**Background**

Laboratories and companies that write autonomous flight software need a quadcopter that arrives built, wired and ready to program. It carries 24 GHz radar: one altimeter looking down, and three obstacle radars looking forward, left and right. Users add their own instruments, open it often and land it badly now and then.

**Goals**

- 650 class: 650 mm between diagonal motors, on a 22.2 V battery.
- Carry 0.5 kg of payload. Hover laden for 12 minutes. Full thrust is at least twice the laden weight.
- In its own level plane, each obstacle radar sees 45° to either side past the aircraft's own parts. The altimeter sees a clear cone of 30° about the vertical.
- The compass sits at least 130 mm from any lead that carries motor current.
- The battery is changed without tools and with the payload in place.
- A hand control stops the motors whatever the software does.

**Constraints**

- 200 aircraft a year.
- At most 3.5 kg ready to fly without payload. Within 1 m square with rotors turning and 400 mm high, for indoor flight cages.
- Payloads fix with M3 screws on squares of 20, 30.5 and 45 mm, and draw 5 V at 0.5 A. They need 50 mm of height above the ground at the deepest point of a landing. A shorted payload must not take the flight controller down.
- Level landings, laden, at 0.75 m/s. A hard landing puts four times the laden weight on one ground contact.
- Outdoor use in dry weather.
- The maker is a small machining and assembly workshop. It cannot work carbon-fibre laminate, and this volume does not carry injection-mould tools.

# The design

**What the numbers ask for**

I budget 2.95 kg ready to fly, so 3.45 kg laden, or 33.8 N. Each rotor holds 8.5 N in hover and must reach 17 N. Four times the laden weight on one foot is 135 N. That load, not thrust, will size the arms.

**Rotors that fill the diagonal**

A 650 mm diagonal puts neighbouring motors 460 mm apart. An 18-inch propeller would leave 2 mm between discs. A 16-inch one, 410 mm across, leaves 49 mm. A 15-inch one needs about 8% more hover power for the same lift.

The propeller is driven directly by an outrunner of 290 rpm per volt, with no gearing. At 13 A and 0.22 ohm it turns (22.2 − 2.9) × 290 = 5,600 rpm and delivers about 250 W. With 60% of that doing useful work on a 0.132 m² disc, thrust is (150² × 2 × 1.225 × 0.132)^⅓ = 19 N.

Laden hover takes about 0.18 N m (72 W at 3,740 rpm) against 0.25 rated. Full throttle at 22.2 V takes 0.43 N m at most, against a peak of 0.49. A fresh pack raises the current to 16 A, inside the rated 18 A, and thrust to about 24 N. Torque is then up to 16 × 0.033 = 0.53 N m, over the peak, so full throttle on a fresh pack has to be tested. The speed controllers are set to cap the current at 0.49 / 0.033 = 14.8 A, which still gives over 21 N. Two 684 bearings carry the shaft, and a clip passes the thrust to the lower one. Two propellers turn each way, so their torques cancel.

Ideal laden hover power is 173 W. At 50% overall efficiency, plus 11 W for electronics, the pack gives 16 A. Using 80% of 5 Ah lasts 15 minutes. An 8 Ah pack would weigh about 1.2 kg and pull the thrust ratio down to about two, with nothing in hand, so I stay at 5 Ah and 750 g.

**Keeping the aircraft out of its own view**

Skids under the belly would stand close to the radars and give a narrow stance. I put a leg under each arm at radius 277 mm, which makes a 392 mm square of feet. The side radars stand at the edges of the centre frame and the forward one hangs below its front edge. The altimeter goes out on a nose plate, where neither the forward radar nor the payload enters its cone.

A compass in the controller case would be less than 100 mm from the motor leads. A 4 mm aluminium mast lifts it, with the satellite receiver, to about 160 mm from the nearest one.

**Two thin plates, not one thick one**

The foot load makes 135 N × 181 mm = 24.4 N m at the middle of an arm bracket. A single 4 mm plate, 46 mm wide there, would see about 200 MPa in bending. Two 2 mm plates set 32 mm apart carry the moment as 760 N of push and pull, which is 9 MPa in the net section. The gap also houses the power board and both radios.

Carbon sheet is closed to this shop, so the plates are routed phenolic laminate. It is less stiff, and I accept that.

**Arms that are never drilled**

Folding arms would pack smaller, but a hinge adds play exactly where the moment is highest. Nothing in the brief asks for folding, so the arms are rigid.

Each arm is a bought carbon tube, 24 × 22 mm and 130 mm long. An aluminium sleeve and a tube plug are bonded to its ends in one jig, and no screw enters the tube. Under the foot load the tube sees 135 × 103 / 399 mm³ = 35 MPa at the sleeve's mouth. The sleeve's spigot sees 39 MPa at the bracket face.

A milled bracket clamps the spigot with two M3 screws. A third screw in a close hole holds the arm's roll to 0.3°, so the rotors stay upright.

The milled motor mount has a cup under the motor for a 30 A speed controller. The controller is taped to the cup's aluminium cover, which sheds its heat.

**Legs that take the landing**

A rubber foot alone gives too little travel. Each leg holds a plunger on a coil spring: 30 N with the leg out, 57 N after 9 mm. The four store 4 × 43.5 N × 9 mm = 1.57 J. A level landing at 0.75 m/s brings 0.97 J of motion and 0.30 J of height. An O-ring on the plunger adds friction. In harder landings the foot closes on the leg's bush and the tube takes the rest.

**Battery between frame and payload**

On top, the pack would compete with the controller and mast for room. Below, it sits in a cradle with end stops, held by two straps. The payload plate hangs on four posts outside the pack's path.

With the straps open, the pack drops 8 to 12.5 mm and slides out aft over a nylon skid. The way is 59.5 mm high for a 55 mm pack. The skid's 6 mm keeps the pack above payload screws and nuts.

**Power, stop and leads**

The power board splits the pack into four plugged motor feeds and makes two fused 5 V rails. One serves the flight controller and receiver. The other serves the radars, satellite receiver, telemetry and payload, each through its own current limiter.

Motor signals pass gates held open by a latch. A button under the tail sets and clears it without any processor. The button lies 53 mm outside the nearest rotor disc in plan. Reaching it still puts a hand under the rear rotors, so ARM acts only after 5 s. The pilot's kill command also clears the latch, from a distance. It has a receiver output and a wire of its own, read by a timer chip, so that it works with the processors halted.

Most controller leads drop through an open notch in the upper plate, so no plug has to pass a hole there. Arm leads run in nylon liners, clear of metal edges.

**Making 200 a year**

- Plates are routed, so inside corners carry a radius.
- Spacers, sleeves, plugs, sockets and plungers are turned from aluminium 6061-T6. Brackets and motor mounts are milled from it.
- Cases and radar brackets are printed in PA12 nylon powder. The radar windows are 3.7 mm thick, half a wavelength in nylon at 24 GHz.
- Feet are moulded in EPDM, as a small rubber mould is simple.
- Motors, propellers, speed controllers, arm tubes, radios, connectors and dampers are bought.

**Assembly and repair**

Arms, legs, radars, controller and mast are built as units. The lower plate takes cradle, power board, radios, brackets and spacers. Then the arms go in, are clocked, clamped and plugged. Radars and legs follow, then the upper plate with mast and nose. Altimeter, puck and controller come next, then payload plate and battery. Motor directions and the stop are tried without propellers; these go on with the battery unplugged again, and its plug goes in last.

An arm comes out without soldering. Its plugs sit between the plates, though, and if fingers cannot reach them the controller must come off its dampers and the upper plate must be lifted, which means 28 screws.

**Check against the brief**

- 650 mm diagonal, 22.2 V: met.
- Payload 0.5 kg, thrust ratio 76 / 33.8 = 2.2 at 22.2 V, hover 15 minutes: calculated, to be tested.
- Obstacle radar view: met, 54° at worst, from the middle of a side radar's face to a motor mount. Above the level plane, rotors and the nose tray cut into the view.
- Altimeter cone: met from the middle of the altimeter's face, 35° with a payload no longer than its plate. How much the forward radar disturbs the edge of the array is to be tested. It enters the 30° for points of the array over 61.5 − 78.5 × tan 30° = 16 mm aft of the middle, so the array must end there or the nose plate must grow longer.
- Compass distance: met, about 160 mm.
- Battery change: met.
- Stop control: to be tested. A broken wire leaves the latch as it was, so the button can fail unnoticed. Only the kill command and the battery plug are then left. After each start and each kill command the latch refuses to arm until it has read the STOP contact closed. That proves the wire up to then, and a button left at ARM cannot restart the motors. Pressing STOP in a runaway still puts a hand under turning rotors. This hazard stays open: the button must move to where a hand reaches it without passing under a disc, or the buyer must agree to the kill command as the hand control, and has yet to be asked.
- Mass: 2.95 kg estimated against 3.5, to be weighed.
- Size: met, 870 mm square and 334 mm high.
- Payload holes: met, 3.4 mm for M3 on squares of 20, 30.5 and 45 mm. Ground height: met, 58.5 mm with the legs pressed in.
- Payload supply and short circuit: to be tested.
- Level landing: met on energy, 1.57 J against 1.27 J.
- One-foot landing: the metal and tube sections worked here stay below 40 MPa. The bracket's slit jaws and clamp screws take the same moment and still have to be worked out. Bonds and laminate are to be tested.
- Outdoor use in dry weather: to be tested. The motors and the controller case are open for cooling air, so dust and grit can enter.
- Shop's limits: met, as carbon parts are bought and left unworked, and no piece needs an injection mould.
- 200 a year: not shown. The machining, printing and assembly hours of one aircraft have to be added up and set against the shop's.

Other weak spots are mine too. Frame stiffness and vibration in phenolic need a flight test. Propellers that are only marked with their hand can be swapped by mistake, so the screws stand 12 mm apart on the anticlockwise rotors and 14 mm on the clockwise ones, from motor bell to cap. A wrong propeller misses its screws by 1 mm a side, and the holes give only 0.1 mm. Clockwise bells and propellers are special orders. A clockwise propeller with the usual 12 mm spacing would still go on an anticlockwise motor, so spares must be drilled like ours. The power board's lid keeps most dropped screws out, but a thin shank could still enter the 3 mm hole over its light or the gaps round the battery wires. That can short the pack, so a clear plug closes the hole and silicone rubber seals the gaps.

No aircraft leaves until its button and its kill command have each stopped the motors with the processors halted.

design.py (build123d, millimetres) builds the pieces and their assembly, and ends with product, the parts list, where each made piece names the folder of its shop programs. Its other words: bodies: what moves as one, the first standing still; joins: how the copies of a body hold; joints: a tree, each at 0 in the pose drawn; stops: copies that meet at the end of a range; springs: their two ends; cables: drawn only; order: each copy with the way it comes from, and how far; show: about six seconds of the product at work; yearly: how many are made in a year; spec: the ratings, loads, sizes and flows of such a product; drives: what moves each axis; tools: tool points with their payload; balances: it walks, flies, swims or balances. Part 1 of 3:

FILE: design.py
"""Developer quadcopter of the 650 class, with a radar altimeter and three obstacle radars. The nose points to -y."""

import math

from build123d import *


# ---------------------------------------------------------------- layout
ARM_ANGLES = (-45, 45, 135, 225)  # near right, far right, far left, near left
HANDS = (1, -1, 1, -1)  # anticlockwise with red caps; those with black caps are mirrored, so that the torques cancel
MOTOR_R, LEG_R, ARM_Z = 325, 277, 164.5
PITCH = {2: 0.4, 2.5: 0.45, 3: 0.5, 4: 0.7, 6.35: 0.706, 7: 0.75, 8: 1}
TAP_DRILL = {2: 1.6, 2.5: 2.05, 3: 2.5, 4: 3.3, 8: 7}
CLEAR = {2: 2.4, 2.2: 2.5, 2.5: 2.8, 3: 3.4, 4: 4.3}
PILOT, BOSS_D = 1.7, 5.6  # for 2.2 mm thread-forming screws in nylon

# ---------------------------------------------------------------- plates
PLATE_T, PLATE_GAP, LOWER_Z = 2, 32, 147.5
FLOOR_Z = LOWER_Z + PLATE_T
UPPER_Z = FLOOR_Z + PLATE_GAP
TOP_Z = UPPER_Z + PLATE_T
PLATE_FRONT, PLATE_SIDE, PLATE_TAIL = -81, 75.5, 120.5
LOBE_R, LOBE_W, TAIL_R = 117, 46, 119  # the lobes over the arm roots; the tail continues the rear ones
UPPER_WINDOW = (55, 37, -13.5)  # width, length, middle
LOWER_WINDOW, LOWER_TONGUE = (62, 46, 81), (16, 9, 26)  # the tongue: root, tip, length
SPACER_D, SPACER_THREAD = 6.35, 9
SIDE_SPACERS = [(sx * 66.5, sy * 36.5) for sx in (1, -1) for sy in (1, -1)]
FRONT_SPACERS = [(42.5, -74), (-42.5, -74)]
TAIL_SPACERS = [(40, 113), (-40, 113)]
TAIL_NOTCH, TRIM_WALL, TRIM_GRIP = (62, 98.5, 6), 1, 3  # an open way for the controller's leads: width, front edge, corner; its rubber edging
FRONT_GROMMET = (0, -66)  # in the lower plate
GROMMET_HOLE, GROMMET_BORE, GROMMET_D, GROMMET_FLANGE = 12, 8, 16, 2
CLIPS, CLIP_BORE, CLIP_BASE_T, CLIP_WALL = [(31.5, 66), (-31.5, 66)], 10, 1.5, 1.2  # cable clips under the upper plate
LEAD_CLIP_AT, LEAD_CLIP_BORE = (-48, -15), 3  # behind the mast
ARMING_AT, ARMING_HOLE, ARMING_TAG = (0, 112), 7.2, 2.5  # pressed from under the tail, 70 mm below the propellers
AERIALS, AERIAL_L, AERIAL_STUD, AERIAL_TOP = [(-41, 98), (41, 98)], (85, 60), 6.35, 11  # 915 MHz and 2.4 GHz, hanging clear of the plates on 1/4-36 studs

NOSE_T, NOSE_Y, NOSE_HOLE = 3, -148.5, 20
NOSE_OUTLINE = [(0, -41), (33, -56), (47, -59), (47, -78), (31, -77), (24, -86), (24, -119), (39, NOSE_Y), (20.5, -176.5)]
NOSE_SLOT = (8.6, -94.5, 6, 38)  # x, y, width, length
NOSE_BOLTS = [(0, -52.5), (8.6, -71.5), (-8.6, -71.5), (42.5, -64), (-42.5, -64)]

DECK_Y, DECK_W, DECK_Z = 45, 104, 198
DECK_FRONT, DECK_BACK, DECK_TONGUE = -49, 47, (88, 82, 7)  # from the case's middle; the tongue behind the case: root, tip, length
DECK_NOTCH = (60, 10)  # for a finger under the lower plugs: width, depth
DAMPERS = [(sx * 43, DECK_Y + sy * 38) for sx in (1, -1) for sy in (1, -1)]
DAMPER_D, DAMPER_HOLE = 15, 8

# ---------------------------------------------------------------- arm, with x outward along its axis
ROOT_R, ROOT_W, ROOT_BORE, ROOT_BOSS_D = 133, 30, 18, 26
ROOT_LOW, ROOT_HIGH = FLOOR_Z - ARM_Z, UPPER_Z - ARM_Z
JAW_LOW, JAW_HIGH, JAW_L = -7.5, 11, 17
CHEEK_T, CHEEK_X, GROOVE_W, GROOVE_Z = 6, -27, 16, 13
ROOT_SCREW_X, ROOT_SCREW_Y, ROOT_THREAD = (-23, -50.5), 12, 7.5
ROOT_WINDOW = [(-47, -12.5), (-27.5, -12.5), (-27.5, JAW_LOW), (-36, JAW_LOW), (-36, 14), (-47, 14)]
SLOT_X, SLOT_L, SLOT_W, SLIT_Z = -19.5, 21, 2.4, 1
SLIT_W, SLIT_L = 0.5, 11  # saw cut that lets the jaws close
NOTCHES, NOTCH = [(-21, -6.5), (-21, 11)], (5, 2.4, 0.8)  # x and z in each side; length, width, depth
PIN_HOLE = (-3, -5, 2.5, 4)  # x, z, diameter, depth
CLAMP_X, CLOCK_X, CLOCK_SEAT, CLOCK_HOLE = -11, -11, 12.3, 2.6  # the close hole holds the arm's roll to 0.3 degrees

TUBE_D, TUBE_BORE, TUBE_L = 24, 22, 130
SLEEVE_D, SLEEVE_RING_D, SLEEVE_L, SLEEVE_FLOOR = 27, 29, 41, 6
SLEEVE_NECK, SLEEVE_LIP, SLEEVE_BORE = (26, 2), 3, 10.5
SPIGOT_D, SPIGOT_L = ROOT_BORE - 0.08, 24
GLUE_PORT = (24, 4)  # along the sleeve, diameter
TUBE_R = ROOT_R + SLEEVE_FLOOR
TUBE_PLAY, BOND = 0.2, 0.1  # play of the seats in and on the laminate tubes, and of the other bonded seats
PLUG_D, PLUG_L, PLUG_BORE = TUBE_D + BOND, 20, 13  # its head, which the motor mount is screwed to
PLUG_SPIGOT = (TUBE_BORE - TUBE_PLAY, 16, 18)  # bonded into the tube: diameter, length, bore
PLUG_R = TUBE_R + TUBE_L
DOWEL_D, DOWEL_L, DOWEL_Z, DOWEL_PLAY = 3, 8, 9.25, 0.02  # half in the plug and half in the mount, which it clocks
CROSS_R = 274.5  # screws through the sides of the motor mount

CUP_D, CUP_LOW, CUP_HIGH, CUP_WALL, CUP_DECK = 42, -7, 8, 2, 3
NECK_W, NECK_EDGE, NECK_BLEND = 26.4, 7.5, 15  # an octagon round the tube
NECK_X, NECK_TOP_X, NECK_UNDER_X = -62, -25, -33
SOCKET_X = PLUG_R + PLUG_L - MOTOR_R
LINER_D, LINER_BORE, LINER_R = 10, 8, 104  # keeps the leads off the metal edges and screw tips in the arm
WAY_D, WAY_W, WAY_X = LINER_D + BOND, 16, -30  # way for the leads
LINER_L = MOTOR_R + WAY_X - LINER_R
COVER_T, COVER_SCREW_R, COVER_BOSS_D, COVER_THREAD = 1.52, 18.4, 5, 5
MOTOR_PCD, MOTOR_RELIEF = 25, 10  # motor base: four M3 on a 25 mm circle
LEAD_R = 14  # where the leads leave the motor, on the side of the arm
LEAD_SLOT, GUARD_WALL = (-LEAD_R, 7, 12), 1  # x, width, length; a nylon guard lines it

MOTOR_Z = ARM_Z + CUP_HIGH
MOTOR_D, MOTOR_H, BASE_D, BASE_H, SKIRT_TOP = 44, 30, 41, 4, 22.5
STATOR_D, STACK_Z, STACK_H, TEETH, POLES = 35, 7.5, 12, 12, 14
SHAFT_D, SHAFT_STUB, BEARING_D, BEARING_W, BEARING_Z, CORE_BORE = 4, 4, 9, 4, (1.6, 17), 12  # 684 bearings
ESC_L, ESC_W, ESC_PAD, ESC_TOP = 30, 17, 0.5, 3.5
PHASE_X, PHASE_Y, PHASE_Z, FEED_Y = 13, (-2.2, 0, 2.2), 2.6, 5.5  # the phase leads cross the cup, so that the cover can be let down

# ---------------------------------------------------------------- propeller
HUB_D, HUB_H, PROP_T, CAP_D, CAP_T = 22, 9, 3.5, 23, 3
PROP_SCREW_X, CAP_HOLE = {1: 6, -1: 7}, (7, 3)  # propeller seat: 4 mm pilot, two M3 screws; their spacing differs by hand, so that no propeller fits the wrong motor
BLADE_LAND = 0.8  # blunt edges
BLADE = [  # radius; leading edge across and up; trailing edge across and up; camber; thickness
    (6, 7.5, 1.9, -7.5, 1.6, 0, 2.6),
    (12, 8, 2.1, -8, 1.5, 0.1, 2.6),
    (19, 9.5, 3.1, -10.5, 1.5, 0.7, 2.8),
    (28, 12.5, 4.4, -21.5, -0.4, 1.9, 3),
    (37, 15, 4.9, -34.5, -5.8, 3.1, 3),
    (47, 16, 5.1, -38, -7.4, 3.4, 3),
    (58, 15.5, 4.9, -35, -5.6, 3.1, 2.9),
    (71, 14.5, 4.6, -32, -4, 2.8, 2.7),
    (85, 13.8, 4.4, -29.3, -3.1, 2.5, 2.5),
    (100, 13.1, 4.3, -26.4, -2.1, 2.3, 2.3),
    (115, 12.3, 4.3, -23.5, -1.2, 2, 2.2),
    (130, 11.4, 4.3, -20.7, -0.2, 1.8, 2),
    (145, 10.5, 4.4, -18, 0.7, 1.5, 1.9),
    (160, 9.5, 4.4, -15.6, 1.4, 1.3, 1.7),
    (175, 8.5, 4.4, -13.3, 2, 1.1, 1.6),
    (190, 7.5, 4.3, -11, 2.3, 0.8, 1.4),
    (205, 6.5, 4.1, -8.7, 2.6, 0.6, 1.3),
]

# ---------------------------------------------------------------- leg
LEG_D, LEG_BORE, LEG_LOW, LEG_TOP = 17, 15, 15, 143
SOCKET_D, SOCKET_TOP, COLLAR_L, LEG_SCREW_Z = 19, ARM_Z - NECK_W / 2, 13.5, 134
SOCKET_LOW, SOCKET_SEAT, SOCKET_BORE = 124, 146, 8
SADDLE_W, SADDLE_H = NECK_W - 2 * NECK_EDGE + 0.1, 3.4  # it locates and clocks the socket on the mount
BUSH_FLANGE, BUSH_L, BUSH_BORE = 1, 14, 10
FOOT_D, FOOT_H, FOOT_RIM, FOOT_FLOOR, STUD_D = 17, 5, 3.7, 1.5, 6
LEG_TRAVEL = LEG_LOW - BUSH_FLANGE - FOOT_H
PLUNGER_D, PLUNGER_TOP, PLUNGER_HEAD = BUSH_BORE - 0.15, 74, (14.7, 9)
PLUNGER_STOP, PLUNGER_WAIST, PLUNGER_PILOT, PLUNGER_BORE = (13, 2), 8, (9.4, 4), (5.5, 56)
RING_BORE, RING_CORD, RING_GROOVE = 12, 1.5, (12.5, 2.15)  # squeezed 17 %
RING_Z = PLUNGER_TOP - PLUNGER_HEAD[1] / 2
SPRING_D, SPRING_WIRE, SPRING_COILS, SPRING_FREE = 13, 1.6, 13, 60
SPRING_L = SOCKET_LOW - PLUNGER_TOP

# ---------------------------------------------------------------- mast, with z from the upper plate, but PUCK_Z from the floor
MAST_AT, MAST_D, MAST_PLAY = (-48, -37), 4, 0.1
MAST_FLAT, MAST_FLAT_L, MAST_FLAT_AT = 1.6, 4, 3.5  # for the set screws that aim the compass: from the axis, length, from each end
MAST_FOOT_R, MAST_FOOT_W, MAST_FOOT_T, MAST_FOOT_ANGLES = 15.5, 7, 3.5, (45, 135, 225, 315)
POST_D, POST_H, STUD_L, POST_SEAT = 10.5, 19.5, 9.5, 12
MAST_COLLAR_D, MAST_COLLAR_TIP, MAST_COLLAR_H, MAST_COLLAR_THREAD = 14.5, 8.5, 15, 10.5
GLAND_CORD, GLAND_GAP, SET_SCREW_L = 1, 0.8, 3  # the collar squeezes an O-ring round the rod
GLAND_Z = POST_H + MAST_COLLAR_THREAD + 2 * PITCH[8] - GLAND_GAP
PUCK_Z, PUCK_D, PUCK_H, PUCK_WALL, PUCK_NUB = 324, 48, 10, 1.2, (-45, 5, 31, 4.4)  # nub: angle, diameter, reach, height
SEAT_H, SEAT_CONE, SEAT_FLANGE, SEAT_FLOOR = 12, (5.6, 10.5), (18, 1), 2
SEAT_KEY = 7  # a flat on the flange, from the axis
MAST_L = PUCK_Z - SEAT_FLOOR - TOP_Z - POST_SEAT
GNSS_D, GNSS_T, GNSS_Z, GNSS_PORT_Y, PUCK_SCREWS = 42, 1, 2.8, 14, [(18, 0), (-18, 0)]

# ---------------------------------------------------------------- plugs and sockets
GH_PITCH, GH_DEPTH, GH_H, GH_IN, GH_OUT, GH_WIRES, GH_INSET = 1.25, 4.05, 4.25, 3.5, 2.2, 1.5, 0.6  # JST GH; inset: a mouth behind its board's edge
XT30_W, XT30_H, XT30_BODY, XT30_NOSE, XT30_PLUG_L = 10.2, 5.2, 4.05, 6, 12
XT30_PITCH, XT30_PINS, XT30_HOLE = 5, 8.05, 1.9  # the pins stand so far behind the board's edge

# ---------------------------------------------------------------- cases and boards
BOARD_T, BOARD_CORNER, BOARD_HOLE, POWER_HOLE = 1.6, 3, 2.7, 3.2
CASE_PLAY = 0.3  # between printed pieces, so that the screws clamp the boards and not the rims
CASE_W, CASE_L, CASE_H, CASE_WALL = 68, 96, 22, 1.6
CASE_Z = DECK_Z + PLATE_T
CASE_PANEL = (6.5, 10.5, 42, 14.5, 1.5)  # recess in the front: x, z, width, height, depth
CASE_SLIT = (28, 2, 9, 1)  # over the status light: x, y, length, width
CARD_PORT, USB_PORT = (-18, 0.9, 17, 9), (14, 1.65, 14, 7.5)  # in the right side, for a fingertip and a USB-C plug: y, height over the board, length, width
CASE_SCREWS = [(sx * 27, y) for sx in (1, -1) for y in (-40, 29)]
CONTROLLER_W, CONTROLLER_L, CONTROLLER_Z = 64, 93, 7.5
CONTROLLER_Y = (CASE_L - CONTROLLER_L) / 2 + GH_INSET  # the sockets' mouths are flush with the back of the case
CONTROLLER_HOLES = [(x, y - CONTROLLER_Y) for x, y in CASE_SCREWS]
CONTROLLER_PORTS = {  # a socket for each unit: ways, x, and whether it is under the board
    "satellite": (6, -21, False), "telemetry": (4, -9.8, False), "trunk": (14, 6.4, False), "receiver": (4, 22.6, False),
    "left radar": (4, -25, True), "payload": (6, -14, True), "stop": (3, -3.6, True), "front radar": (4, 5.4, True), "altimeter": (4, 15.2, True), "right radar": (4, 25, True)}

WINDOW_T = 3.7  # half a wavelength at 24 GHz
RADAR_W, RADAR_H, RADAR_T, RADAR_LID, RADAR_WALL = 67, 52, 14, 4, 1.5
RADAR_SCREWS = [(sx * 27.5, sy * 20) for sx in (1, -1) for sy in (1, -1)]
RADAR_BOARD, RADAR_MOUNT_X, RADAR_PORT = (62, 47), 18, (-11, 11, 7.5)  # port: y, length, width
SIDE_RADAR_X, SIDE_RADAR_Z, FRONT_RADAR_Y, FRONT_RADAR_Z = 79.5, 165.5, -73, 116
RADAR_STUD, STUD_PAD = 3, (9, 6.2)  # studs on the back sit in the bracket's pads: diameter, thickness
SIDE_BAR, PILLAR_X, PILLAR_Y, PILLAR_D = (4, 13), 72.5, 33.5, 5.6  # bar: thickness, height
FRONT_EAR_D, FRONT_EAR_H = 10, 11
FRONT_BAR, FRONT_LEG = (9, 5), (-7, 21, 5)  # bar: width, height; leg about its stud: edges at the top, half width at the foot

TRAY_W, TRAY_L, TRAY_H, TRAY_CORNER, TRAY_WALL = 83, 74, 15, 5, 1.8
TRAY_RECESS = (57, 49, 3.8, 1)  # in the front: width above and below, height, depth
CARRIER_T, CARRIER_BOSS, CARRIER_BOSS_D, CARRIER_D, CARRIER_SQUARE = 3, 3, 5.5, 51, 19.6
CARRIER_EAR, CARRIER_HOLE = (27, 14, 13), (14, 7)  # ear: x, y, diameter; hole: y, diameter
TRAY_Z = TOP_Z - CARRIER_BOSS - CARRIER_T - TRAY_H
TRAY_SCREWS = [(sx * 33, sy * 28) for sx in (1, -1) for sy in (1, -1)]
ALTIMETER_BOARD, ALTIMETER_Z, ALTIMETER_HEAD_SEAT, ALTIMETER_BAY = (74, 68), 6, 3.5, 20  # bay: width of the finger room round the plug

POWER_Y, POWER_W, POWER_L, POWER_POST = -16, 68, 72, 5
POWER_Z = FLOOR_Z + POWER_POST
QUADRANTS = ((1, -1), (1, 1), (-1, 1), (-1, -1))  # in the order of the arms
POWER_HOLES = [(sx * 20, sy * 21) for sx, sy in QUADRANTS]
FEED_PORTS = [(sx * POWER_W / 2, sy * 28) for sx, sy in QUADRANTS]  # an XT30 socket for each arm
HEADER_X, SIGNAL_Y = 30, 15.5  # upright sockets for the trunk and the motors' signals
POWER_HEADERS = [(14, -HEADER_X, 0), *[(2, sx * HEADER_X, sy * SIGNAL_Y) for sx, sy in QUADRANTS]]
POLE_PITCH, BATTERY_PAD_X = 11, 19
POWER_LIGHT, LIGHT_HOLE = (-14, 8), 3  # shows through the lid and the upper window that the battery is plugged in
BATTERY_PADS, MAIN_HOLE = [(BATTERY_PAD_X, s * POLE_PITCH / 2) for s in (1, -1)], 4.4  # the wires are soldered through the board before it goes in, and sealed in the lid with silicone rubber
LID_H, LID_WALL, LID_SKIRT, LID_WELL, LID_PILOT = 14, 1.2, 1.5, (25.5, 39, 8.2), 2.2  # wells round the upright sockets: from x, length, floor
BATTERY, BATTERY_Y, PAD_T, PAD_SQUEEZE = (48, 140, 55), 9, 6, 1.5  # the straps draw the battery into its foam pad
STRAP_Y, STRAP_W, STRAP_T = (-49.5, 42), 16, 1
CRADLE_RAIL, CRADLE_END, CRADLE_H, CRADLE_SHIELD, CRADLE_LEDGE, CRADLE_PLAY = 1.8, 2.4, 12.5, 40, (17.5, 4), 0.5  # ledge: inner edge, thickness
PAYLOAD_POSTS, PAYLOAD_POST_L, PAYLOAD_PLATE = [(sx * 30.5, sy * 30) for sx, sy in QUADRANTS], 74, (68, 68)
PAYLOAD_SQUARES = (20, 30.5, 45)  # M3 holes on the usual squares of cameras, gimbals and small computers
PAYLOAD_NOTCH = (10, 5)  # in each side, for the payload's lead, outside the battery's way: length, depth
SKID_H, SKID_W, SKID_PLAY, SKID_EDGE = 6, 6, 0.3, 1.5  # higher than an M3 lock nut with its screw's end; the battery's way over it is 59.5 high
PAYLOAD_Z = LOWER_Z - CRADLE_LEDGE[1] - PAYLOAD_POST_L - PLATE_T
XT90_AT, XT90_BODY, XT90_SCREW_Y = (46, POWER_Y), (11, 22), 15.5  # XT90 panel socket
TELEMETRY_AT, TELEMETRY, RECEIVER_AT, RECEIVER = (-48, POWER_Y), (22, 38, 8), (43, 40), (16, 22, 6)

UP, DOWN = (0, 0, 1), (0, 0, -1)
ON_BASE = (Align.CENTER, Align.CENTER, Align.MIN)


def polar(radius, angle, across=0):
    c, s = math.cos(math.radians(angle)), math.sin(math.radians(angle))
    return (radius * c - across * s, radius * s + across * c)


def mirrored(half):
    """A whole outline from its right half."""
    return half + [(-x, y) for x, y in half[::-1] if x]


def drill(at, along, d, depth):
    with Locations(Plane(at, z_dir=along)):
        Cylinder(d / 2, depth, align=ON_BASE, mode=Mode.SUBTRACT)


def tap(at, along, size, depth):
    """A blind thread, with the core hole two pitches deeper."""
    drill(at, along, size, depth)
    drill(at, along, TAP_DRILL[size], depth + 2 * PITCH[size])


def half_section(points):
    """The sketch of a turned piece from (radius, z) corners."""
    with BuildSketch(Plane.XZ, mode=Mode.PRIVATE) as section:
        Polygon(*points, align=None)
    return section.sketch


ROOT_SCREWS = [polar(ROOT_R + x, a, s * ROOT_SCREW_Y) for a in ARM_ANGLES for x in ROOT_SCREW_X for s in (1, -1)]
PILLARS = [(sx * PILLAR_X, sy * PILLAR_Y) for sx in (1, -1) for sy in (1, -1)]
MAST_FEET = [polar(MAST_FOOT_R, a) for a in MAST_FOOT_ANGLES]
MAST_BOLTS = [(MAST_AT[0] + x, MAST_AT[1] + y) for x, y in MAST_FEET]
CARRIER_POSTS = [(sx * CARRIER_SQUARE, sy * CARRIER_SQUARE) for sx in (1, -1) for sy in (1, -1)]
CARRIER_EARS = [(sx * CARRIER_EAR[0], sy * CARRIER_EAR[1]) for sx in (1, -1) for sy in (1, -1)]
COVER_SCREWS = [polar(COVER_SCREW_R, a) for a in (45, 135, 225, 315)]
MOTOR_SCREWS = [polar(MOTOR_PCD / 2, a) for a in (45, 135, 225, 315)]
XT90_SCREWS = [(XT90_AT[0], XT90_AT[1] + s * XT90_SCREW_Y) for s in (1, -1)]
FRAME_SCREWS = ROOT_SCREWS + SIDE_SPACERS + TAIL_SPACERS
BOARD_SCREWS = [(x, y + POWER_Y) for x, y in POWER_HOLES]

# holes of the plates, by diameter
UPPER_HOLES = {CLEAR[2.5]: FRAME_SCREWS + FRONT_SPACERS + NOSE_BOLTS + MAST_BOLTS, CLEAR[2.2]: PILLARS, DAMPER_HOLE: DAMPERS}
LOWER_HOLES = {CLEAR[2.5]: FRAME_SCREWS + FRONT_SPACERS + XT90_SCREWS + PAYLOAD_POSTS, CLEAR[2.2]: PILLARS, CLEAR[3]: BOARD_SCREWS,
               GROMMET_HOLE: [FRONT_GROMMET], ARMING_HOLE: [ARMING_AT], AERIAL_STUD + 0.15: AERIALS}
PAYLOAD_HOLES = {CLEAR[2.5]: PAYLOAD_POSTS, CLEAR[3]: [(sx * side / 2, sy * side / 2) for side in PAYLOAD_SQUARES for sx, sy in QUADRANTS]}
NOSE_HOLES = {CLEAR[2.5]: NOSE_BOLTS + FRONT_SPACERS + [(x, y + NOSE_Y) for x, y in CARRIER_POSTS]}
DECK_HOLES = {CLEAR[2.2]: CASE_SCREWS, DAMPER_HOLE: [(x, y - DECK_Y) for x, y in DAMPERS]}


# ================================================================ centre frame
def plate_outline():
    lobe, tail = LOBE_W / math.sqrt(2), TAIL_R * math.sqrt(2)
    half = [(-PLATE_FRONT - lobe, PLATE_FRONT), polar(LOBE_R, -45, -LOBE_W / 2), polar(LOBE_R, -45, LOBE_W / 2), (PLATE_SIDE, lobe - PLATE_SIDE),
            (PLATE_SIDE, PLATE_SIDE - lobe), polar(TAIL_R, 45, -LOBE_W / 2), (tail - PLATE_TAIL, PLATE_TAIL)]
    with BuildSketch(mode=Mode.PRIVATE) as outline:
        Polygon(*mirrored(half), align=None)
        fillet(outline.vertices().filter_by(lambda v: abs(abs(v.X) - PLATE_SIDE) < 0.01 or abs(v.Y - PLATE_FRONT) < 0.01), 14)
        fillet(outline.vertices().filter_by(lambda v: math.hypot(v.X, v.Y) > LOBE_R), 4)
    return outline.sketch


def drill_plate(holes, thickness):
    for d, places in holes.items():
        with Locations(*places):
            Cylinder(d / 2, thickness, align=ON_BASE, mode=Mode.SUBTRACT)


def tail_notch(grow=0):
    width, front, corner = TAIL_NOTCH
    with BuildSketch(mode=Mode.PRIVATE) as notch, Locations((0, PLATE_TAIL)):
        RectangleRounded(width + 2 * grow, 2 * (PLATE_TAIL - front + grow), corner + grow)
    return notch.sketch


def make_upper_plate():
    with BuildPart() as plate:
        extrude(plate_outline(), PLATE_T, dir=UP)
        with BuildSketch(), Locations((0, UPPER_WINDOW[2])):
            RectangleRounded(*UPPER_WINDOW[:2], 2)
        extrude(amount=PLATE_T, mode=Mode.SUBTRACT)
        extrude(tail_notch(), PLATE_T, dir=UP, mode=Mode.SUBTRACT)
        drill_plate(UPPER_HOLES, PLATE_T)
    return plate.part


def make_lower_plate():
    (width, length, y), (root, tip, reach) = LOWER_WINDOW, LOWER_TONGUE
    near, far = y - length / 2, y + length / 2
    with BuildPart() as plate:
        extrude(plate_outline(), PLATE_T, dir=UP)
        with BuildSketch() as window:
            Polygon(*mirrored([(width / 2, near), (width / 2, far), (root / 2, far), (tip / 2, far - reach)]), align=None)
            fillet(window.vertices(), 2)
        extrude(amount=PLATE_T, mode=Mode.SUBTRACT)
        with BuildSketch():
            with Locations(*[(s * (BATTERY[0] + STRAP_T) / 2, y) for s in (1, -1) for y in STRAP_Y]):
                SlotOverall(STRAP_W + 5, 4, rotation=90)  # for the battery straps
            with Locations(XT90_AT):
                RectangleRounded(XT90_BODY[0] + 0.6, XT90_BODY[1] + 0.6, 2)
        extrude(amount=PLATE_T, mode=Mode.SUBTRACT)
        drill_plate(LOWER_HOLES, PLATE_T)
    return plate.part


def make_nose_plate():
    x, y, width, length = NOSE_SLOT
    with BuildPart() as plate:
        with BuildSketch() as outline:
            Polygon(*mirrored(NOSE_OUTLINE)[::-1], align=None)
            fillet(outline.vertices().sort_by(Axis.Y)[-1], 30)
            fillet(outline.vertices().filter_by(lambda v: abs(v.Y - NOSE_Y) < 0.01), 12)
            fillet(outline.vertices().filter_by(lambda v: any(math.dist((abs(v.X), v.Y), p) < 0.01 for p in NOSE_OUTLINE)), 3.5)
            with Locations((x, y), (-x, y)):
                RectangleRounded(width, length, 2, mode=Mode.SUBTRACT)
            with Locations((0, NOSE_Y)):
                Circle(NOSE_HOLE / 2, mode=Mode.SUBTRACT)
        extrude(amount=NOSE_T)
        drill_plate(NOSE_HOLES, NOSE_T)
    return plate.part


def make_deck():
    root, tip, reach = DECK_TONGUE
    with BuildPart() as deck:
        with BuildSketch() as outline:
            Polygon(*mirrored([(DECK_W / 2, DECK_FRONT), (DECK_W / 2, DECK_BACK), (root / 2, DECK_BACK), (tip / 2, DECK_BACK + reach)]), align=None)
            fillet(outline.vertices().filter_by(lambda v: abs(v.X) > root / 2 + 1), 5)
            fillet(outline.vertices().filter_by(lambda v: abs(v.X) < root / 2 + 1), 3)
            RectangleRounded(CASE_W - 26, CASE_L - 30, 6, mode=Mode.SUBTRACT)  # saves weight
            with Locations((0, DECK_BACK + reach)):
                RectangleRounded(DECK_NOTCH[0], 2 * DECK_NOTCH[1], 3, mode=Mode.SUBTRACT)
        extrude(amount=PLATE_T)
        drill_plate(DECK_HOLES, PLATE_T)
    return deck.part


def make_payload_plate():
    with BuildPart() as plate:
        with BuildSketch():
            RectangleRounded(*PAYLOAD_PLATE, 4)
            with GridLocations(PAYLOAD_PLATE[0], 0, 2, 1):
                RectangleRounded(2 * PAYLOAD_NOTCH[1], PAYLOAD_NOTCH[0], 3, mode=Mode.SUBTRACT)
        extrude(amount=PLATE_T)
        drill_plate(PAYLOAD_HOLES, PLATE_T)
    return plate.part


def make_battery_skid():
    """The battery slides in and out on it, above the payload's screws and nuts. Its bars lie between the posts, flush with the plate's edges; z from the payload plate's top"""
    width, length = 2 * (PAYLOAD_POSTS[0][0] - SKID_PLAY) - SPACER_D, PAYLOAD_PLATE[1]
    with BuildPart() as skid:
        with BuildSketch():
            RectangleRounded(width, length, 2)
            with GridLocations(width + SKID_W, 0, 2, 1):
                RectangleRounded(width, length - 2 * SKID_W, 3, mode=Mode.SUBTRACT)
        extrude(amount=SKID_H)
        fillet(skid.edges().group_by(Axis.Z)[-1], SKID_EDGE)
    return skid.part


def make_spacer(length=PLATE_GAP):
    with BuildPart() as spacer:
        Cylinder(SPACER_D / 2, length, align=ON_BASE)
        chamfer(spacer.edges().filter_by(GeomType.CIRCLE), 0.3)
        tap((0, 0, 0), UP, 2.5, SPACER_THREAD)
        tap((0, 0, length), DOWN, 2.5, SPACER_THREAD)
    return spacer.part


def make_payload_post():
    return make_spacer(PAYLOAD_POST_L)


# ================================================================ arm
def root_plan(front):
    """The block from x = front inward, with its two cheeks."""
    back = ROOT_SCREW_X[1] - CHEEK_T / 2
    with BuildSketch(mode=Mode.PRIVATE) as plan:
        with Locations(((CHEEK_X + front) / 2, 0)):
            Rectangle(front - CHEEK_X, ROOT_W)
        with Locations(*[((back + CHEEK_X + CHEEK_T) / 2, s * ROOT_SCREW_Y) for s in (1, -1)]):
            SlotOverall(CHEEK_X + CHEEK_T - back, CHEEK_T)
        fillet(plan.vertices().filter_by(lambda v: abs(v.X - CHEEK_X) < 0.01 and abs(v.Y) < ROOT_SCREW_Y), 5)
    return plan.sketch


def root_jaws():
    with BuildSketch(mode=Mode.PRIVATE) as jaws:
        with Locations((0, (JAW_LOW + JAW_HIGH) / 2)):
            Rectangle(ROOT_W, JAW_HIGH - JAW_LOW)
        Circle(ROOT_BOSS_D / 2)
        fillet(jaws.vertices().filter_by(lambda v: abs(v.X) < ROOT_SCREW_Y), 3.3)  # the cutter's radius
    return Plane.YZ * jaws.sketch


def root_window():
    with BuildSketch(mode=Mode.PRIVATE) as window:
        Polygon(*ROOT_WINDOW, align=None)
        fillet(window.vertices(), 1.7)
    return Plane.XZ * window.sketch


def make_root_bracket():
    """Origin: the bore's axis in the outer face. Two jaws, joined by the windowed cheeks, clamp the sleeve's spigot."""
    side = ROOT_W / 2
    with BuildPart() as bracket:
        extrude(Pos(0, 0, ROOT_LOW) * root_plan(-JAW_L), PLATE_GAP, dir=UP)
        extrude(root_jaws(), JAW_L, dir=(-1, 0, 0))
        with Locations((-JAW_L, 0, GROOVE_Z)):
            Box(JAW_L, GROOVE_W, ROOT_HIGH, align=(Align.MAX, Align.CENTER, Align.MIN), mode=Mode.SUBTRACT)
        extrude(root_window(), side, both=True, mode=Mode.SUBTRACT)
        with BuildSketch(Plane.XZ), Locations((SLOT_X, SLIT_Z)):
            SlotOverall(SLOT_L, SLOT_W)
        extrude(amount=side, both=True, mode=Mode.SUBTRACT)
        drill((0, 0, 0), (-1, 0, 0), ROOT_BORE, -CHEEK_X + 5)
        chamfer(bracket.edges().filter_by(GeomType.CIRCLE).group_by(Axis.X)[-1].filter_by(lambda e: abs(e.radius - ROOT_BORE / 2) < 0.01), 0.4)
        with Locations((0, 0, SLIT_Z)):
            Box(SLIT_L, ROOT_W, SLIT_W, align=(Align.MAX, Align.CENTER, Align.CENTER), mode=Mode.SUBTRACT)
        for s in (1, -1):
            with BuildSketch(Plane.XZ.offset(s * side)), Locations(*NOTCHES):
                SlotOverall(*NOTCH[:2])
            extrude(amount=NOTCH[2], both=True, mode=Mode.SUBTRACT)
            drill((PIN_HOLE[0], s * side, PIN_HOLE[1]), (0, -s, 0), *PIN_HOLE[2:])
            for x in ROOT_SCREW_X:
                tap((x, s * ROOT_SCREW_Y, ROOT_HIGH), DOWN, 2.5, ROOT_THREAD)
                tap((x, s * ROOT_SCREW_Y, ROOT_LOW), UP, 2.5, ROOT_THREAD)
            drill((CLAMP_X, s * ROOT_SCREW_Y, ROOT_LOW), UP, 3, PLATE_GAP)
            drill((CLAMP_X, s * ROOT_SCREW_Y, SLIT_Z), DOWN, CLEAR[3], -ROOT_LOW)
            drill((CLAMP_X, s * ROOT_SCREW_Y, JAW_LOW), DOWN, 6, -ROOT_LOW)
        drill((CLOCK_X, 0, 0), UP, CLOCK_HOLE, ROOT_HIGH)
        drill((CLOCK_X, 0, CLOCK_SEAT), UP, 5.2, ROOT_HIGH)
    return bracket.part


SLEEVE_OUTSIDE = [(SPIGOT_D / 2 - 0.6, -SPIGOT_L), (SPIGOT_D / 2, 0.6 - SPIGOT_L), (SPIGOT_D / 2, 0), (SLEEVE_NECK[0] / 2, 0), (SLEEVE_NECK[0] / 2, SLEEVE_NECK[1]),
                  (SLEEVE_RING_D / 2 - 0.6, SLEEVE_NECK[1]), (SLEEVE_RING_D / 2, SLEEVE_NECK[1] + 0.6), (SLEEVE_RING_D / 2, SLEEVE_FLOOR), (SLEEVE_D / 2, SLEEVE_FLOOR),
                  (SLEEVE_D / 2, SLEEVE_L - SLEEVE_LIP), (SLEEVE_RING_D / 2, SLEEVE_L - SLEEVE_LIP), (SLEEVE_RING_D / 2, SLEEVE_L - 0.8), (SLEEVE_RING_D / 2 - 0.8, SLEEVE_L)]
SLEEVE_INSIDE = [((TUBE_D + TUBE_PLAY) / 2 + 0.4, SLEEVE_L), ((TUBE_D + TUBE_PLAY) / 2, SLEEVE_L - 0.4), ((TUBE_D + TUBE_PLAY) / 2, SLEEVE_FLOOR), (SLEEVE_BORE / 2, SLEEVE_FLOOR),
                 (SLEEVE_BORE / 2, 0.5 - SPIGOT_L), (SLEEVE_BORE / 2 + 0.5, -SPIGOT_L)]


def make_arm_sleeve():
    """Along z from the shoulder that meets the bracket; -x is up in the product."""
    with BuildPart() as sleeve:
        revolve(half_section(SLEEVE_OUTSIDE + SLEEVE_INSIDE), Axis.Z)
        drill((0, 0, CLOCK_X), (-1, 0, 0), 2.5, SLEEVE_D)
        drill((0, 0, GLUE_PORT[0]), (-1, 0, 0), GLUE_PORT[1], SLEEVE_D)
    return sleeve.part


def ring_section(d, bore, length, edge, start=0):
    """A sleeve with all four edges broken."""
    r, b, end = d / 2, bore / 2, start + length
    return [(r - edge, start), (r, start + edge), (r, end - edge), (r - edge, end), (b + edge, end), (b, end - edge), (b, start + edge), (b + edge, start)]


PLUG_OUTSIDE = [(PLUG_SPIGOT[0] / 2 - 0.6, -PLUG_SPIGOT[1]), (PLUG_SPIGOT[0] / 2, 0.6 - PLUG_SPIGOT[1]), (PLUG_SPIGOT[0] / 2, 0), (PLUG_D / 2, 0), (PLUG_D / 2, PLUG_L - 0.5), (PLUG_D / 2 - 0.5, PLUG_L)]
PLUG_INSIDE = [(PLUG_BORE / 2 + 0.4, PLUG_L), (PLUG_BORE / 2, PLUG_L - 0.4), (PLUG_BORE / 2, 1), (PLUG_SPIGOT[2] / 2, -1.5), (PLUG_SPIGOT[2] / 2, -PLUG_SPIGOT[1])]
PLUG_HOLES = [(CROSS_R - PLUG_R, (0, 1, 0), 2.5), (CROSS_R - PLUG_R, (0, -1, 0), 2.5), (LEG_R - PLUG_R, (1, 0, 0), 4)]


def make_tube_plug():
    """Along z from the shoulder that stops on the tube's end; -x is up in the product. Plug and sleeve are bonded to the tube
    in one jig, which holds the plug's dowel and the sleeve's clocking thread in line."""
    with BuildPart() as plug:
        revolve(half_section(PLUG_OUTSIDE + PLUG_INSIDE), Axis.Z)
        for z, way, d in PLUG_HOLES:
            drill((0, 0, z), way, d, PLUG_D)
        drill((-DOWEL_Z, 0, PLUG_L), DOWN, DOWEL_D - DOWEL_PLAY, DOWEL_L / 2 + 1)
    return plug.part


def make_sleeving(d, bore, length):
    with BuildPart() as liner:
        Cylinder(d / 2, length, align=ON_BASE)
        drill((0, 0, 0), UP, bore, length)
    return liner.part


def make_arm_tube():
    """Bought, and left undrilled."""
    return make_sleeving(TUBE_D, TUBE_BORE, TUBE_L)


def make_arm_liner():
    return make_sleeving(LINER_D, LINER_BORE, LINER_L)


def keyhole(start):
    """The cup with its neck, which begins at x = start."""
    with BuildSketch(mode=Mode.PRIVATE) as plan:
        Circle(CUP_D / 2)
        with Locations((start / 2, 0)):
            Rectangle(-start, NECK_W)
        fillet(plan.vertices().filter_by(lambda v: start + 1 < v.X < 0), NECK_BLEND)
    return plan.sketch


def cup_room():
    """For the speed controller"""
    with BuildSketch(mode=Mode.PRIVATE) as room:
        Circle(CUP_D / 2 - CUP_WALL)
        with Locations((WAY_X / 2, 0)):
            Rectangle(-WAY_X, WAY_W)
        with Locations(*COVER_SCREWS):
            Circle(COVER_BOSS_D / 2, mode=Mode.SUBTRACT)
        fillet(room.vertices().filter_by(lambda v: abs(v.Y) > 1), 2.5)
    return room.sketch


def lead_slot(grow=0):
    x, width, length = LEAD_SLOT
    with BuildSketch(mode=Mode.PRIVATE) as slot, Locations((x, 0)):
        SlotOverall(length + 2 * grow, width + 2 * grow, rotation=90)
    return slot.sketch


def make_motor_mount():
    """Origin: where the motor's axis crosses the tube's."""
    half, flat = NECK_W / 2, NECK_W / 2 - NECK_EDGE
    with BuildPart() as mount:
        extrude(Pos(0, 0, CUP_LOW) * keyhole(NECK_X), CUP_HIGH - CUP_LOW, dir=UP)
        for s, end in ((1, NECK_TOP_X), (-1, NECK_UNDER_X)):
            with Locations(((NECK_X + end) / 2, 0, s * half / 2)):
                Box(end - NECK_X, NECK_W, half)
            for y in (half, -half):  # bevels, each with the run-out of its cutter
                with BuildSketch(Plane.YZ.offset(end)):
                    Polygon(*[(y, s * flat), (y + NECK_EDGE, s * half), (y - NECK_EDGE, s * half)][::s], align=None)
                extrude(amount=NECK_X - end, mode=Mode.SUBTRACT)
                with Locations(Plane((end, y, s * flat), z_dir=(0, 0, s))):
                    Cone(0, NECK_EDGE, NECK_EDGE, align=ON_BASE, mode=Mode.SUBTRACT)
        extrude(Pos(0, 0, CUP_LOW) * cup_room(), CUP_HIGH - CUP_DECK - CUP_LOW, dir=UP, mode=Mode.SUBTRACT)
        drill((NECK_X, 0, 0), (1, 0, 0), TUBE_D + TUBE_PLAY, SOCKET_X - NECK_X)
        chamfer(mount.edges().filter_by(GeomType.CIRCLE).group_by(Axis.X)[0], 0.3)
        drill((SOCKET_X, 0, 0), (1, 0, 0), WAY_D, WAY_X - SOCKET_X + 2)
        drill((SOCKET_X, 0, DOWEL_Z), (1, 0, 0), DOWEL_D + DOWEL_PLAY, DOWEL_L / 2 + 1)
        drill((CROSS_R - MOTOR_R, -half, 0), (0, 1, 0), CLEAR[2.5], NECK_W)
        drill((LEG_R - MOTOR_R, 0, 0), DOWN, CLEAR[4], half)
        drill((0, 0, 0), UP, MOTOR_RELIEF, CUP_HIGH)
        for x, y in MOTOR_SCREWS:
            drill((x, y, 0), UP, CLEAR[3], CUP_HIGH)
        for x, y in COVER_SCREWS:
            tap((x, y, CUP_LOW), UP, 2, COVER_THREAD)
        extrude(lead_slot(), CUP_HIGH, dir=UP, mode=Mode.SUBTRACT)
    return mount.part


def make_lead_guard():
    """Keeps the phase leads off the edges of their slot; z from the underside of the cup's deck."""
    with BuildPart() as guard:
        extrude(lead_slot(GUARD_WALL), GUARD_WALL, dir=DOWN)
        extrude(lead_slot(-BOND), CUP_DECK - BOND, dir=UP)
        extrude(lead_slot(-BOND - GUARD_WALL), CUP_DECK, both=True, mode=Mode.SUBTRACT)
        fillet(guard.faces().sort_by(Axis.Z)[0].inner_wires()[0].edges(), 0.9 * GUARD_WALL)
    return guard.part


def make_cup_cover():
    """Closes the cup and spreads the speed controller's heat."""
    with BuildPart() as cover:
        extrude(keyhole(NECK_UNDER_X + 0.4), COVER_T, dir=UP)
        drill_plate({CLEAR[2]: COVER_SCREWS}, COVER_T)
    return cover.part


# ================================================================ bought outrunner, z from its mounting face
def make_motor_base():
    with BuildPart() as base:
        Cylinder(BASE_D / 2, BASE_H, align=ON_BASE)
        Cylinder(CORE_BORE / 2, BEARING_Z[1] + BEARING_W, align=ON_BASE)
        with BuildSketch(), PolarLocations(LEAD_R, 4):
            RectangleRounded(7, 10.5, 2)  # air windows; the leads leave by one
        extrude(amount=BASE_H, mode=Mode.SUBTRACT)
        with Locations((0, 0, BASE_H)), PolarLocations(BASE_D / 2, 12, 15):
            Box(5, 4.5, 5, mode=Mode.SUBTRACT)  # vents round the rim
        drill((0, 0, 0), UP, BEARING_D - 2, MOTOR_H)
        drill((0, 0, 0), UP, BEARING_D, BEARING_Z[0] + BEARING_W)
        drill((0, 0, BEARING_Z[1]), UP, BEARING_D, BEARING_W)
        drill_plate({3: MOTOR_SCREWS}, BASE_H)
    return base.part


def make_motor_stator():
    with BuildPart() as stack:
        with BuildSketch(Plane.XY.offset(STACK_Z)):
            Circle(STATOR_D / 2)
            Circle(STATOR_D / 2 - 1.2, mode=Mode.SUBTRACT)
            with PolarLocations(STATOR_D / 2, TEETH, 180 / TEETH):
                Rectangle(4, 1.6, mode=Mode.SUBTRACT)
            with PolarLocations(12.5, TEETH):
                Rectangle(8.6, 2.4)
            Circle(8.6)
            Circle(CORE_BORE / 2, mode=Mode.SUBTRACT)
        extrude(amount=STACK_H)
    return stack.part


def make_motor_windings():
    with BuildPart() as windings:
        with Locations((0, 0, STACK_Z + STACK_H / 2)), PolarLocations(12.4, TEETH):
            Box(7, 4.6, STACK_H + 4)
        fillet(windings.edges().filter_by(lambda e: abs(e.length - 7) < 0.01), 1.8)
        with Locations((0, 0, STACK_Z + STACK_H / 2)), PolarLocations(12.4, TEETH):
            Box(8, 2.4, STACK_H, mode=Mode.SUBTRACT)
        with BuildSketch(Plane.XY.offset(STACK_Z - 2.6)):  # wires that link the coils
            Circle(LEAD_R + 1)
            Circle(LEAD_R - 1, mode=Mode.SUBTRACT)
        extrude(amount=1)
    return windings.part


def make_motor_bell(hand):
    rim, top, boss = MOTOR_D / 2, HUB_D / 2, PROP_SCREW_X[hand] + 2.5
    with BuildPart() as bell:
        revolve(half_section([(0, BEARING_Z[1] + BEARING_W), (2.8, BEARING_Z[1] + BEARING_W), (2.8, SKIRT_TOP), (boss, SKIRT_TOP + 1.5), (boss, MOTOR_H - 2),
                              (top - 0.5, MOTOR_H - 2), (rim - 2, SKIRT_TOP - 0.8), (rim - 2, SKIRT_TOP - 2), (rim, SKIRT_TOP - 2), (rim, SKIRT_TOP), (top, MOTOR_H), (0, MOTOR_H)]), Axis.Z)
        with BuildSketch(Plane.XY.offset(SKIRT_TOP - 2)) as windows:  # between six spokes
            Circle(rim - 1.2)
            Circle(top + 0.8, mode=Mode.SUBTRACT)
            with PolarLocations(rim / 2, 6, 30):
                Rectangle(rim, 3.4, mode=Mode.SUBTRACT)
            fillet(windows.vertices().filter_by(lambda v: abs(v.Y) > 0.1), 1)
        extrude(amount=MOTOR_H, mode=Mode.SUBTRACT)
        drill((0, 0, 0), UP, SHAFT_D, MOTOR_H)
        for s in (1, -1):
            drill((s * PROP_SCREW_X[hand], 0, MOTOR_H), DOWN, 3, MOTOR_H - SKIRT_TOP)
    return bell.part


def make_motor_flux_ring():
    with BuildPart() as ring:
        revolve(half_section([(MOTOR_D / 2 - 1.8, BASE_H + 0.4), (MOTOR_D / 2 - 0.4, BASE_H + 0.4), (MOTOR_D / 2, BASE_H + 0.8), (MOTOR_D / 2, SKIRT_TOP - 2), (MOTOR_D / 2 - 1.8, SKIRT_TOP - 2)]), Axis.Z)
    return ring.part


def make_motor_magnets():
    with BuildPart() as magnets:
        with BuildSketch(Plane.XY.offset(STACK_Z - 0.5)):
            Circle(MOTOR_D / 2 - 1.8)
            Circle(STATOR_D / 2 + 0.35, mode=Mode.SUBTRACT)
            with PolarLocations(STATOR_D / 2 + 0.9, POLES):
                Rectangle(3, 1.6, mode=Mode.SUBTRACT)
        extrude(amount=STACK_H + 1)
    return magnets.part


def make_motor_shaft():
    r, groove, end = SHAFT_D / 2, BEARING_Z[0] - 0.6, MOTOR_H + SHAFT_STUB
    with BuildPart() as shaft:
        revolve(half_section([(0, 0.2), (r, 0.2), (r, groove), (1.6, groove), (1.6, BEARING_Z[0]), (r, BEARING_Z[0]), (r, end - 0.4), (r - 0.4, end), (0, end)]), Axis.Z)
    return shaft.part


def make_motor_clip():
    with BuildPart() as clip:
        with BuildSketch():
            Circle(2.8)
            Circle(1.6, mode=Mode.SUBTRACT)
            Rectangle(4, 2.6, align=(Align.MIN, Align.CENTER), mode=Mode.SUBTRACT)
        extrude(amount=0.6)
    return clip.part


def make_bearing_ring(d, bore):
    with BuildPart() as ring:
        revolve(half_section(ring_section(d, bore, BEARING_W, 0.15)), Axis.Z)
    return ring.part


def make_speed_controller():
    """Bought board, z from the cover that it is taped to."""
    with BuildPart() as board:
        Box(ESC_L - 8, ESC_W - 3, ESC_PAD + 1.4, align=ON_BASE)  # transistors on thermal tape
        with Locations((0, 0, ESC_PAD + 1.4)):
            Box(ESC_L, ESC_W, ESC_TOP - ESC_PAD - 1.4, align=ON_BASE)
        with Locations((0, 0, ESC_TOP)):
            with Locations((2, 0, 2.4)):
                Cylinder(2.5, 12, rotation=(0, 90, 0))  # capacitor
            with Locations((2.5 - ESC_L / 2, 0)):
                Box(5, 6, 3, align=ON_BASE)  # keyed signal socket
            with Locations((2.5 - ESC_L / 2, FEED_Y), (2.5 - ESC_L / 2, -FEED_Y)):
                Box(5, 3.4, 3, align=ON_BASE)  # feed terminals: minus at +y, plus at -y
            with Locations((1, 5.7), (1, -5.7)):
                Box(4, 4, 0.9, align=ON_BASE)  # processor and gate driver
    return board.part


# ================================================================ propeller
def blade_stations(hand):
    """Both blades from tip to tip: x, then (y, z, half thickness) along the camber line, with y rising."""
    chord, arch, fullness = (0, 0.08, 0.3, 0.55, 0.8, 1), (0, 0.42, 1, 0.92, 0.5, 0), (0, 0.62, 1, 0.8, 0.38, 0)
    stations = []
    for s, rows in ((-1, BLADE[::-1]), (1, BLADE)):
        for r, y0, z0, y1, z1, camber, thick in rows:
            line = [(s * hand * (y0 + (y1 - y0) * c), z0 + (z1 - z0) * c + camber * a, (BLADE_LAND + (thick - BLADE_LAND) * f) / 2) for c, a, f in zip(chord, arch, fullness)]
            stations.append((s * r, sorted(line)))
    return stations


def make_propeller(hand):
    """Bought: carbon laminate, balanced by its maker, and marked with its hand."""
    with BuildPart() as propeller:
        for x, line in blade_stations(hand):
            with BuildSketch(Plane.YZ.offset(x)):
                with BuildLine():
                    back = Spline(*[(y, z + t) for y, z, t in line])
                    face = Spline(*[(y, z - t) for y, z, t in line])
                    Line(back @ 0, face @ 0)
                    Line(back @ 1, face @ 1)
                make_face()
        loft()
        Cylinder(HUB_D / 2, PROP_T, align=ON_BASE)
        drill_plate({SHAFT_D: [(0, 0)], 3.2: [(PROP_SCREW_X[hand], 0), (-PROP_SCREW_X[hand], 0)]}, PROP_T)
    return propeller.part

HUB_PILOT_D, HUB_PILOT_L, HUB_SOCKET = SHAFT_D - 0.06, PROP_T + 2, SHAFT_STUB + 1
HUB_OUTSIDE = [(HUB_D / 2 - 0.4, 0), (HUB_D / 2, 0.4), (HUB_D / 2, HUB_H - 0.4), (HUB_D / 2 - 0.4, HUB_H), (HUB_PILOT_D / 2, HUB_H),
               (HUB_PILOT_D / 2, HUB_H + HUB_PILOT_L - 0.4), (HUB_PILOT_D / 2 - 0.4, HUB_H + HUB_PILOT_L)]
CAP_OUTSIDE = [(CAP_D / 2 - 0.3, 0), (CAP_D / 2, 0.3), (CAP_D / 2, CAP_T - 0.6), (CAP_D / 2 - 0.6, CAP_T)]
SINK_D = 6.8  # countersink for ISO 10642 M3


def make_propeller_hub(hand):
    with BuildPart() as hub:
        revolve(half_section([(0, 0), *HUB_OUTSIDE, (0, HUB_H + HUB_PILOT_L)]), Axis.Z)
        drill((0, 0, 0), UP, SHAFT_D + 0.03, HUB_SOCKET)
        drill_plate({3.2: [(PROP_SCREW_X[hand], 0), (-PROP_SCREW_X[hand], 0)]}, HUB_H)
    return hub.part


def make_propeller_cap(hand):
    with BuildPart() as cap:
        revolve(half_section([(0, 0), *CAP_OUTSIDE, (0, CAP_T)]), Axis.Z)
        drill_plate({SHAFT_D + 0.1: [(0, 0)], CAP_HOLE[1]: [(0, CAP_HOLE[0]), (0, -CAP_HOLE[0])]}, CAP_T)
        with Locations((PROP_SCREW_X[hand], 0, CAP_T), (-PROP_SCREW_X[hand], 0, CAP_T)):
            CounterSinkHole(3.2 / 2, SINK_D / 2, counter_sink_angle=90)
    return cap.part


# ================================================================ leg, z from the floor
SOCKET_OUTSIDE = [((LEG_BORE - TUBE_PLAY) / 2 - 0.6, SOCKET_LOW), ((LEG_BORE - TUBE_PLAY) / 2, SOCKET_LOW + 0.6), ((LEG_BORE - TUBE_PLAY) / 2, LEG_TOP), (SOCKET_D / 2 - 0.4, LEG_TOP),
                  (SOCKET_D / 2, LEG_TOP + 0.4), (SOCKET_D / 2, SOCKET_TOP + SADDLE_H)]
COLLAR_SECTION = ring_section(SOCKET_D, LEG_D + TUBE_PLAY, COLLAR_L, 0.3, LEG_TOP - COLLAR_L)
BUSH_OUTSIDE = [(LEG_D / 2 - 0.4, LEG_LOW - BUSH_FLANGE), (LEG_D / 2, LEG_LOW - BUSH_FLANGE + 0.4), (LEG_D / 2, LEG_LOW), ((LEG_BORE - TUBE_PLAY) / 2, LEG_LOW),
                ((LEG_BORE - TUBE_PLAY) / 2, LEG_LOW + BUSH_L - 0.5), ((LEG_BORE - TUBE_PLAY) / 2 - 0.5, LEG_LOW + BUSH_L)]
STOP_Z, HEAD_Z = LEG_LOW + BUSH_L, PLUNGER_TOP - PLUNGER_HEAD[1]
PLUNGER_OUTSIDE = [(STUD_D / 2 - 0.4, FOOT_FLOOR), (STUD_D / 2, FOOT_FLOOR + 0.4), (STUD_D / 2, FOOT_H), (PLUNGER_D / 2 - 0.4, FOOT_H), (PLUNGER_D / 2, FOOT_H + 0.4),
                   (PLUNGER_D / 2, STOP_Z), (PLUNGER_STOP[0] / 2, STOP_Z), (PLUNGER_STOP[0] / 2, STOP_Z + PLUNGER_STOP[1]), (PLUNGER_WAIST / 2, STOP_Z + PLUNGER_STOP[1]),
                   (PLUNGER_WAIST / 2, HEAD_Z), (PLUNGER_HEAD[0] / 2, HEAD_Z), (PLUNGER_HEAD[0] / 2, RING_Z - RING_GROOVE[1] / 2), (RING_GROOVE[0] / 2, RING_Z - RING_GROOVE[1] / 2),
                   (RING_GROOVE[0] / 2, RING_Z + RING_GROOVE[1] / 2), (PLUNGER_HEAD[0] / 2, RING_Z + RING_GROOVE[1] / 2), (PLUNGER_HEAD[0] / 2, PLUNGER_TOP - 0.5),
                   (PLUNGER_HEAD[0] / 2 - 0.5, PLUNGER_TOP), (PLUNGER_PILOT[0] / 2, PLUNGER_TOP), (PLUNGER_PILOT[0] / 2, PLUNGER_TOP + PLUNGER_PILOT[1] - 0.5),
                   (PLUNGER_PILOT[0] / 2 - 0.5, PLUNGER_TOP + PLUNGER_PILOT[1])]


def make_leg_socket():
    with BuildPart() as socket:
        revolve(half_section([(0, SOCKET_LOW), *SOCKET_OUTSIDE, (0, SOCKET_OUTSIDE[-1][1])]), Axis.Z)
        with BuildSketch(Plane.YZ.offset(-SOCKET_D / 2)):
            Polygon(*mirrored([(SADDLE_W / 2, SOCKET_TOP), (SADDLE_W / 2 + SADDLE_H, SOCKET_TOP + SADDLE_H)]), align=None)
        extrude(amount=SOCKET_D, mode=Mode.SUBTRACT)
        drill((0, 0, SOCKET_SEAT), DOWN, SOCKET_BORE, SOCKET_SEAT - SOCKET_LOW)
        drill((0, 0, SOCKET_SEAT), UP, CLEAR[4], SOCKET_D)
        drill((0, -LEG_D, LEG_SCREW_Z), (0, 1, 0), 2.5, 2 * LEG_D)
    return socket.part


def make_leg_collar():
    with BuildPart() as collar:
        revolve(half_section(COLLAR_SECTION), Axis.Z)
        drill((0, -LEG_D, LEG_SCREW_Z), (0, 1, 0), CLEAR[2.5], 2 * LEG_D)
    return collar.part


def make_leg_tube():
    with BuildPart() as tube:
        with BuildSketch(Plane.XY.offset(LEG_LOW)):
            Circle(LEG_D / 2)
            Circle(LEG_BORE / 2, mode=Mode.SUBTRACT)
        extrude(amount=LEG_TOP - LEG_LOW)
        drill((0, -LEG_D, LEG_SCREW_Z), (0, 1, 0), CLEAR[2.5], 2 * LEG_D)
    return tube.part


def make_leg_bush():
    with BuildPart() as bush:
        revolve(half_section([(BUSH_BORE / 2, LEG_LOW - BUSH_FLANGE), *BUSH_OUTSIDE, (BUSH_BORE / 2, STOP_Z)]), Axis.Z)
    return bush.part


def make_plunger():
    top = PLUNGER_OUTSIDE[-1][1]
    with BuildPart() as plunger:
        revolve(half_section([(0, FOOT_FLOOR), *PLUNGER_OUTSIDE, (0, top)]), Axis.Z)
        drill((0, 0, top), DOWN, *PLUNGER_BORE)
    return plunger.part


def make_leg_spring():
    with BuildPart() as spring:
        Cylinder(SPRING_D / 2, SPRING_L, align=ON_BASE)
        drill((0, 0, 0), UP, SPRING_D - 2 * SPRING_WIRE, SPRING_L)
    return spring.part


def make_foot():
    with BuildPart() as foot:
        revolve(half_section([(0, 0), (FOOT_D / 2, 0), (FOOT_D / 2, FOOT_RIM), (FOOT_D / 2 - 2, FOOT_H), (0, FOOT_H)]), Axis.Z)
        fillet(foot.edges().sort_by(Axis.Z)[0], 1)
        drill((0, 0, FOOT_FLOOR), UP, STUD_D, FOOT_H)
    return foot.part


# ================================================================ mast
STUD_RELIEF = (6.6, 1.5)  # under the M8 x 1 thread
POST_OUTSIDE = [(POST_D / 2, MAST_FOOT_T), (POST_D / 2, POST_H), (STUD_RELIEF[0] / 2, POST_H), (STUD_RELIEF[0] / 2, POST_H + STUD_RELIEF[1]), (4, POST_H + STUD_RELIEF[1]),
                (4, POST_H + STUD_L - 0.7), (STUD_RELIEF[0] / 2, POST_H + STUD_L), (STUD_RELIEF[0] / 2, GLAND_Z)]
MAST_COLLAR_OUTSIDE = [(MAST_COLLAR_D / 2 - 0.4, 0), (MAST_COLLAR_D / 2, 0.4), (MAST_COLLAR_D / 2, 2), (MAST_COLLAR_TIP / 2, MAST_COLLAR_H)]
SEAT_OUTSIDE = [(SEAT_CONE[0] / 2, -SEAT_H), (SEAT_CONE[1] / 2, -SEAT_FLANGE[1]), (SEAT_FLANGE[0] / 2, -SEAT_FLANGE[1]), (SEAT_FLANGE[0] / 2, 0)]


def make_mast_base():
    with BuildPart() as base:
        with BuildSketch() as cross:
            for angle in MAST_FOOT_ANGLES[:2]:
                SlotOverall(2 * MAST_FOOT_R + MAST_FOOT_W, MAST_FOOT_W, rotation=angle)
            fillet(cross.vertices().filter_by(lambda v: math.hypot(v.X, v.Y) < MAST_FOOT_W), 4.5)
        extrude(amount=MAST_FOOT_T)
        revolve(half_section([(0, MAST_FOOT_T), *POST_OUTSIDE, (0, GLAND_Z)]), Axis.Z)
        drill((0, 0, POST_SEAT), UP, MAST_D + MAST_PLAY, GLAND_Z)
        drill((0, 0, POST_SEAT + MAST_FLAT_AT), (0, 1, 0), 2.5, POST_D)
        drill_plate({CLEAR[2.5]: MAST_FEET}, MAST_FOOT_T)
    return base.part


def make_mast_collar():
    """A gland nut: it turns freely on the rod, and its O-ring steadies the rod and keeps rain out of the post."""
    with BuildPart() as collar:
        revolve(half_section([(0, 0), *MAST_COLLAR_OUTSIDE, (0, MAST_COLLAR_H)]), Axis.Z)
        tap((0, 0, 0), UP, 8, MAST_COLLAR_THREAD)
        drill((0, 0, 0), UP, MAST_D + MAST_PLAY, MAST_COLLAR_H)
    return collar.part
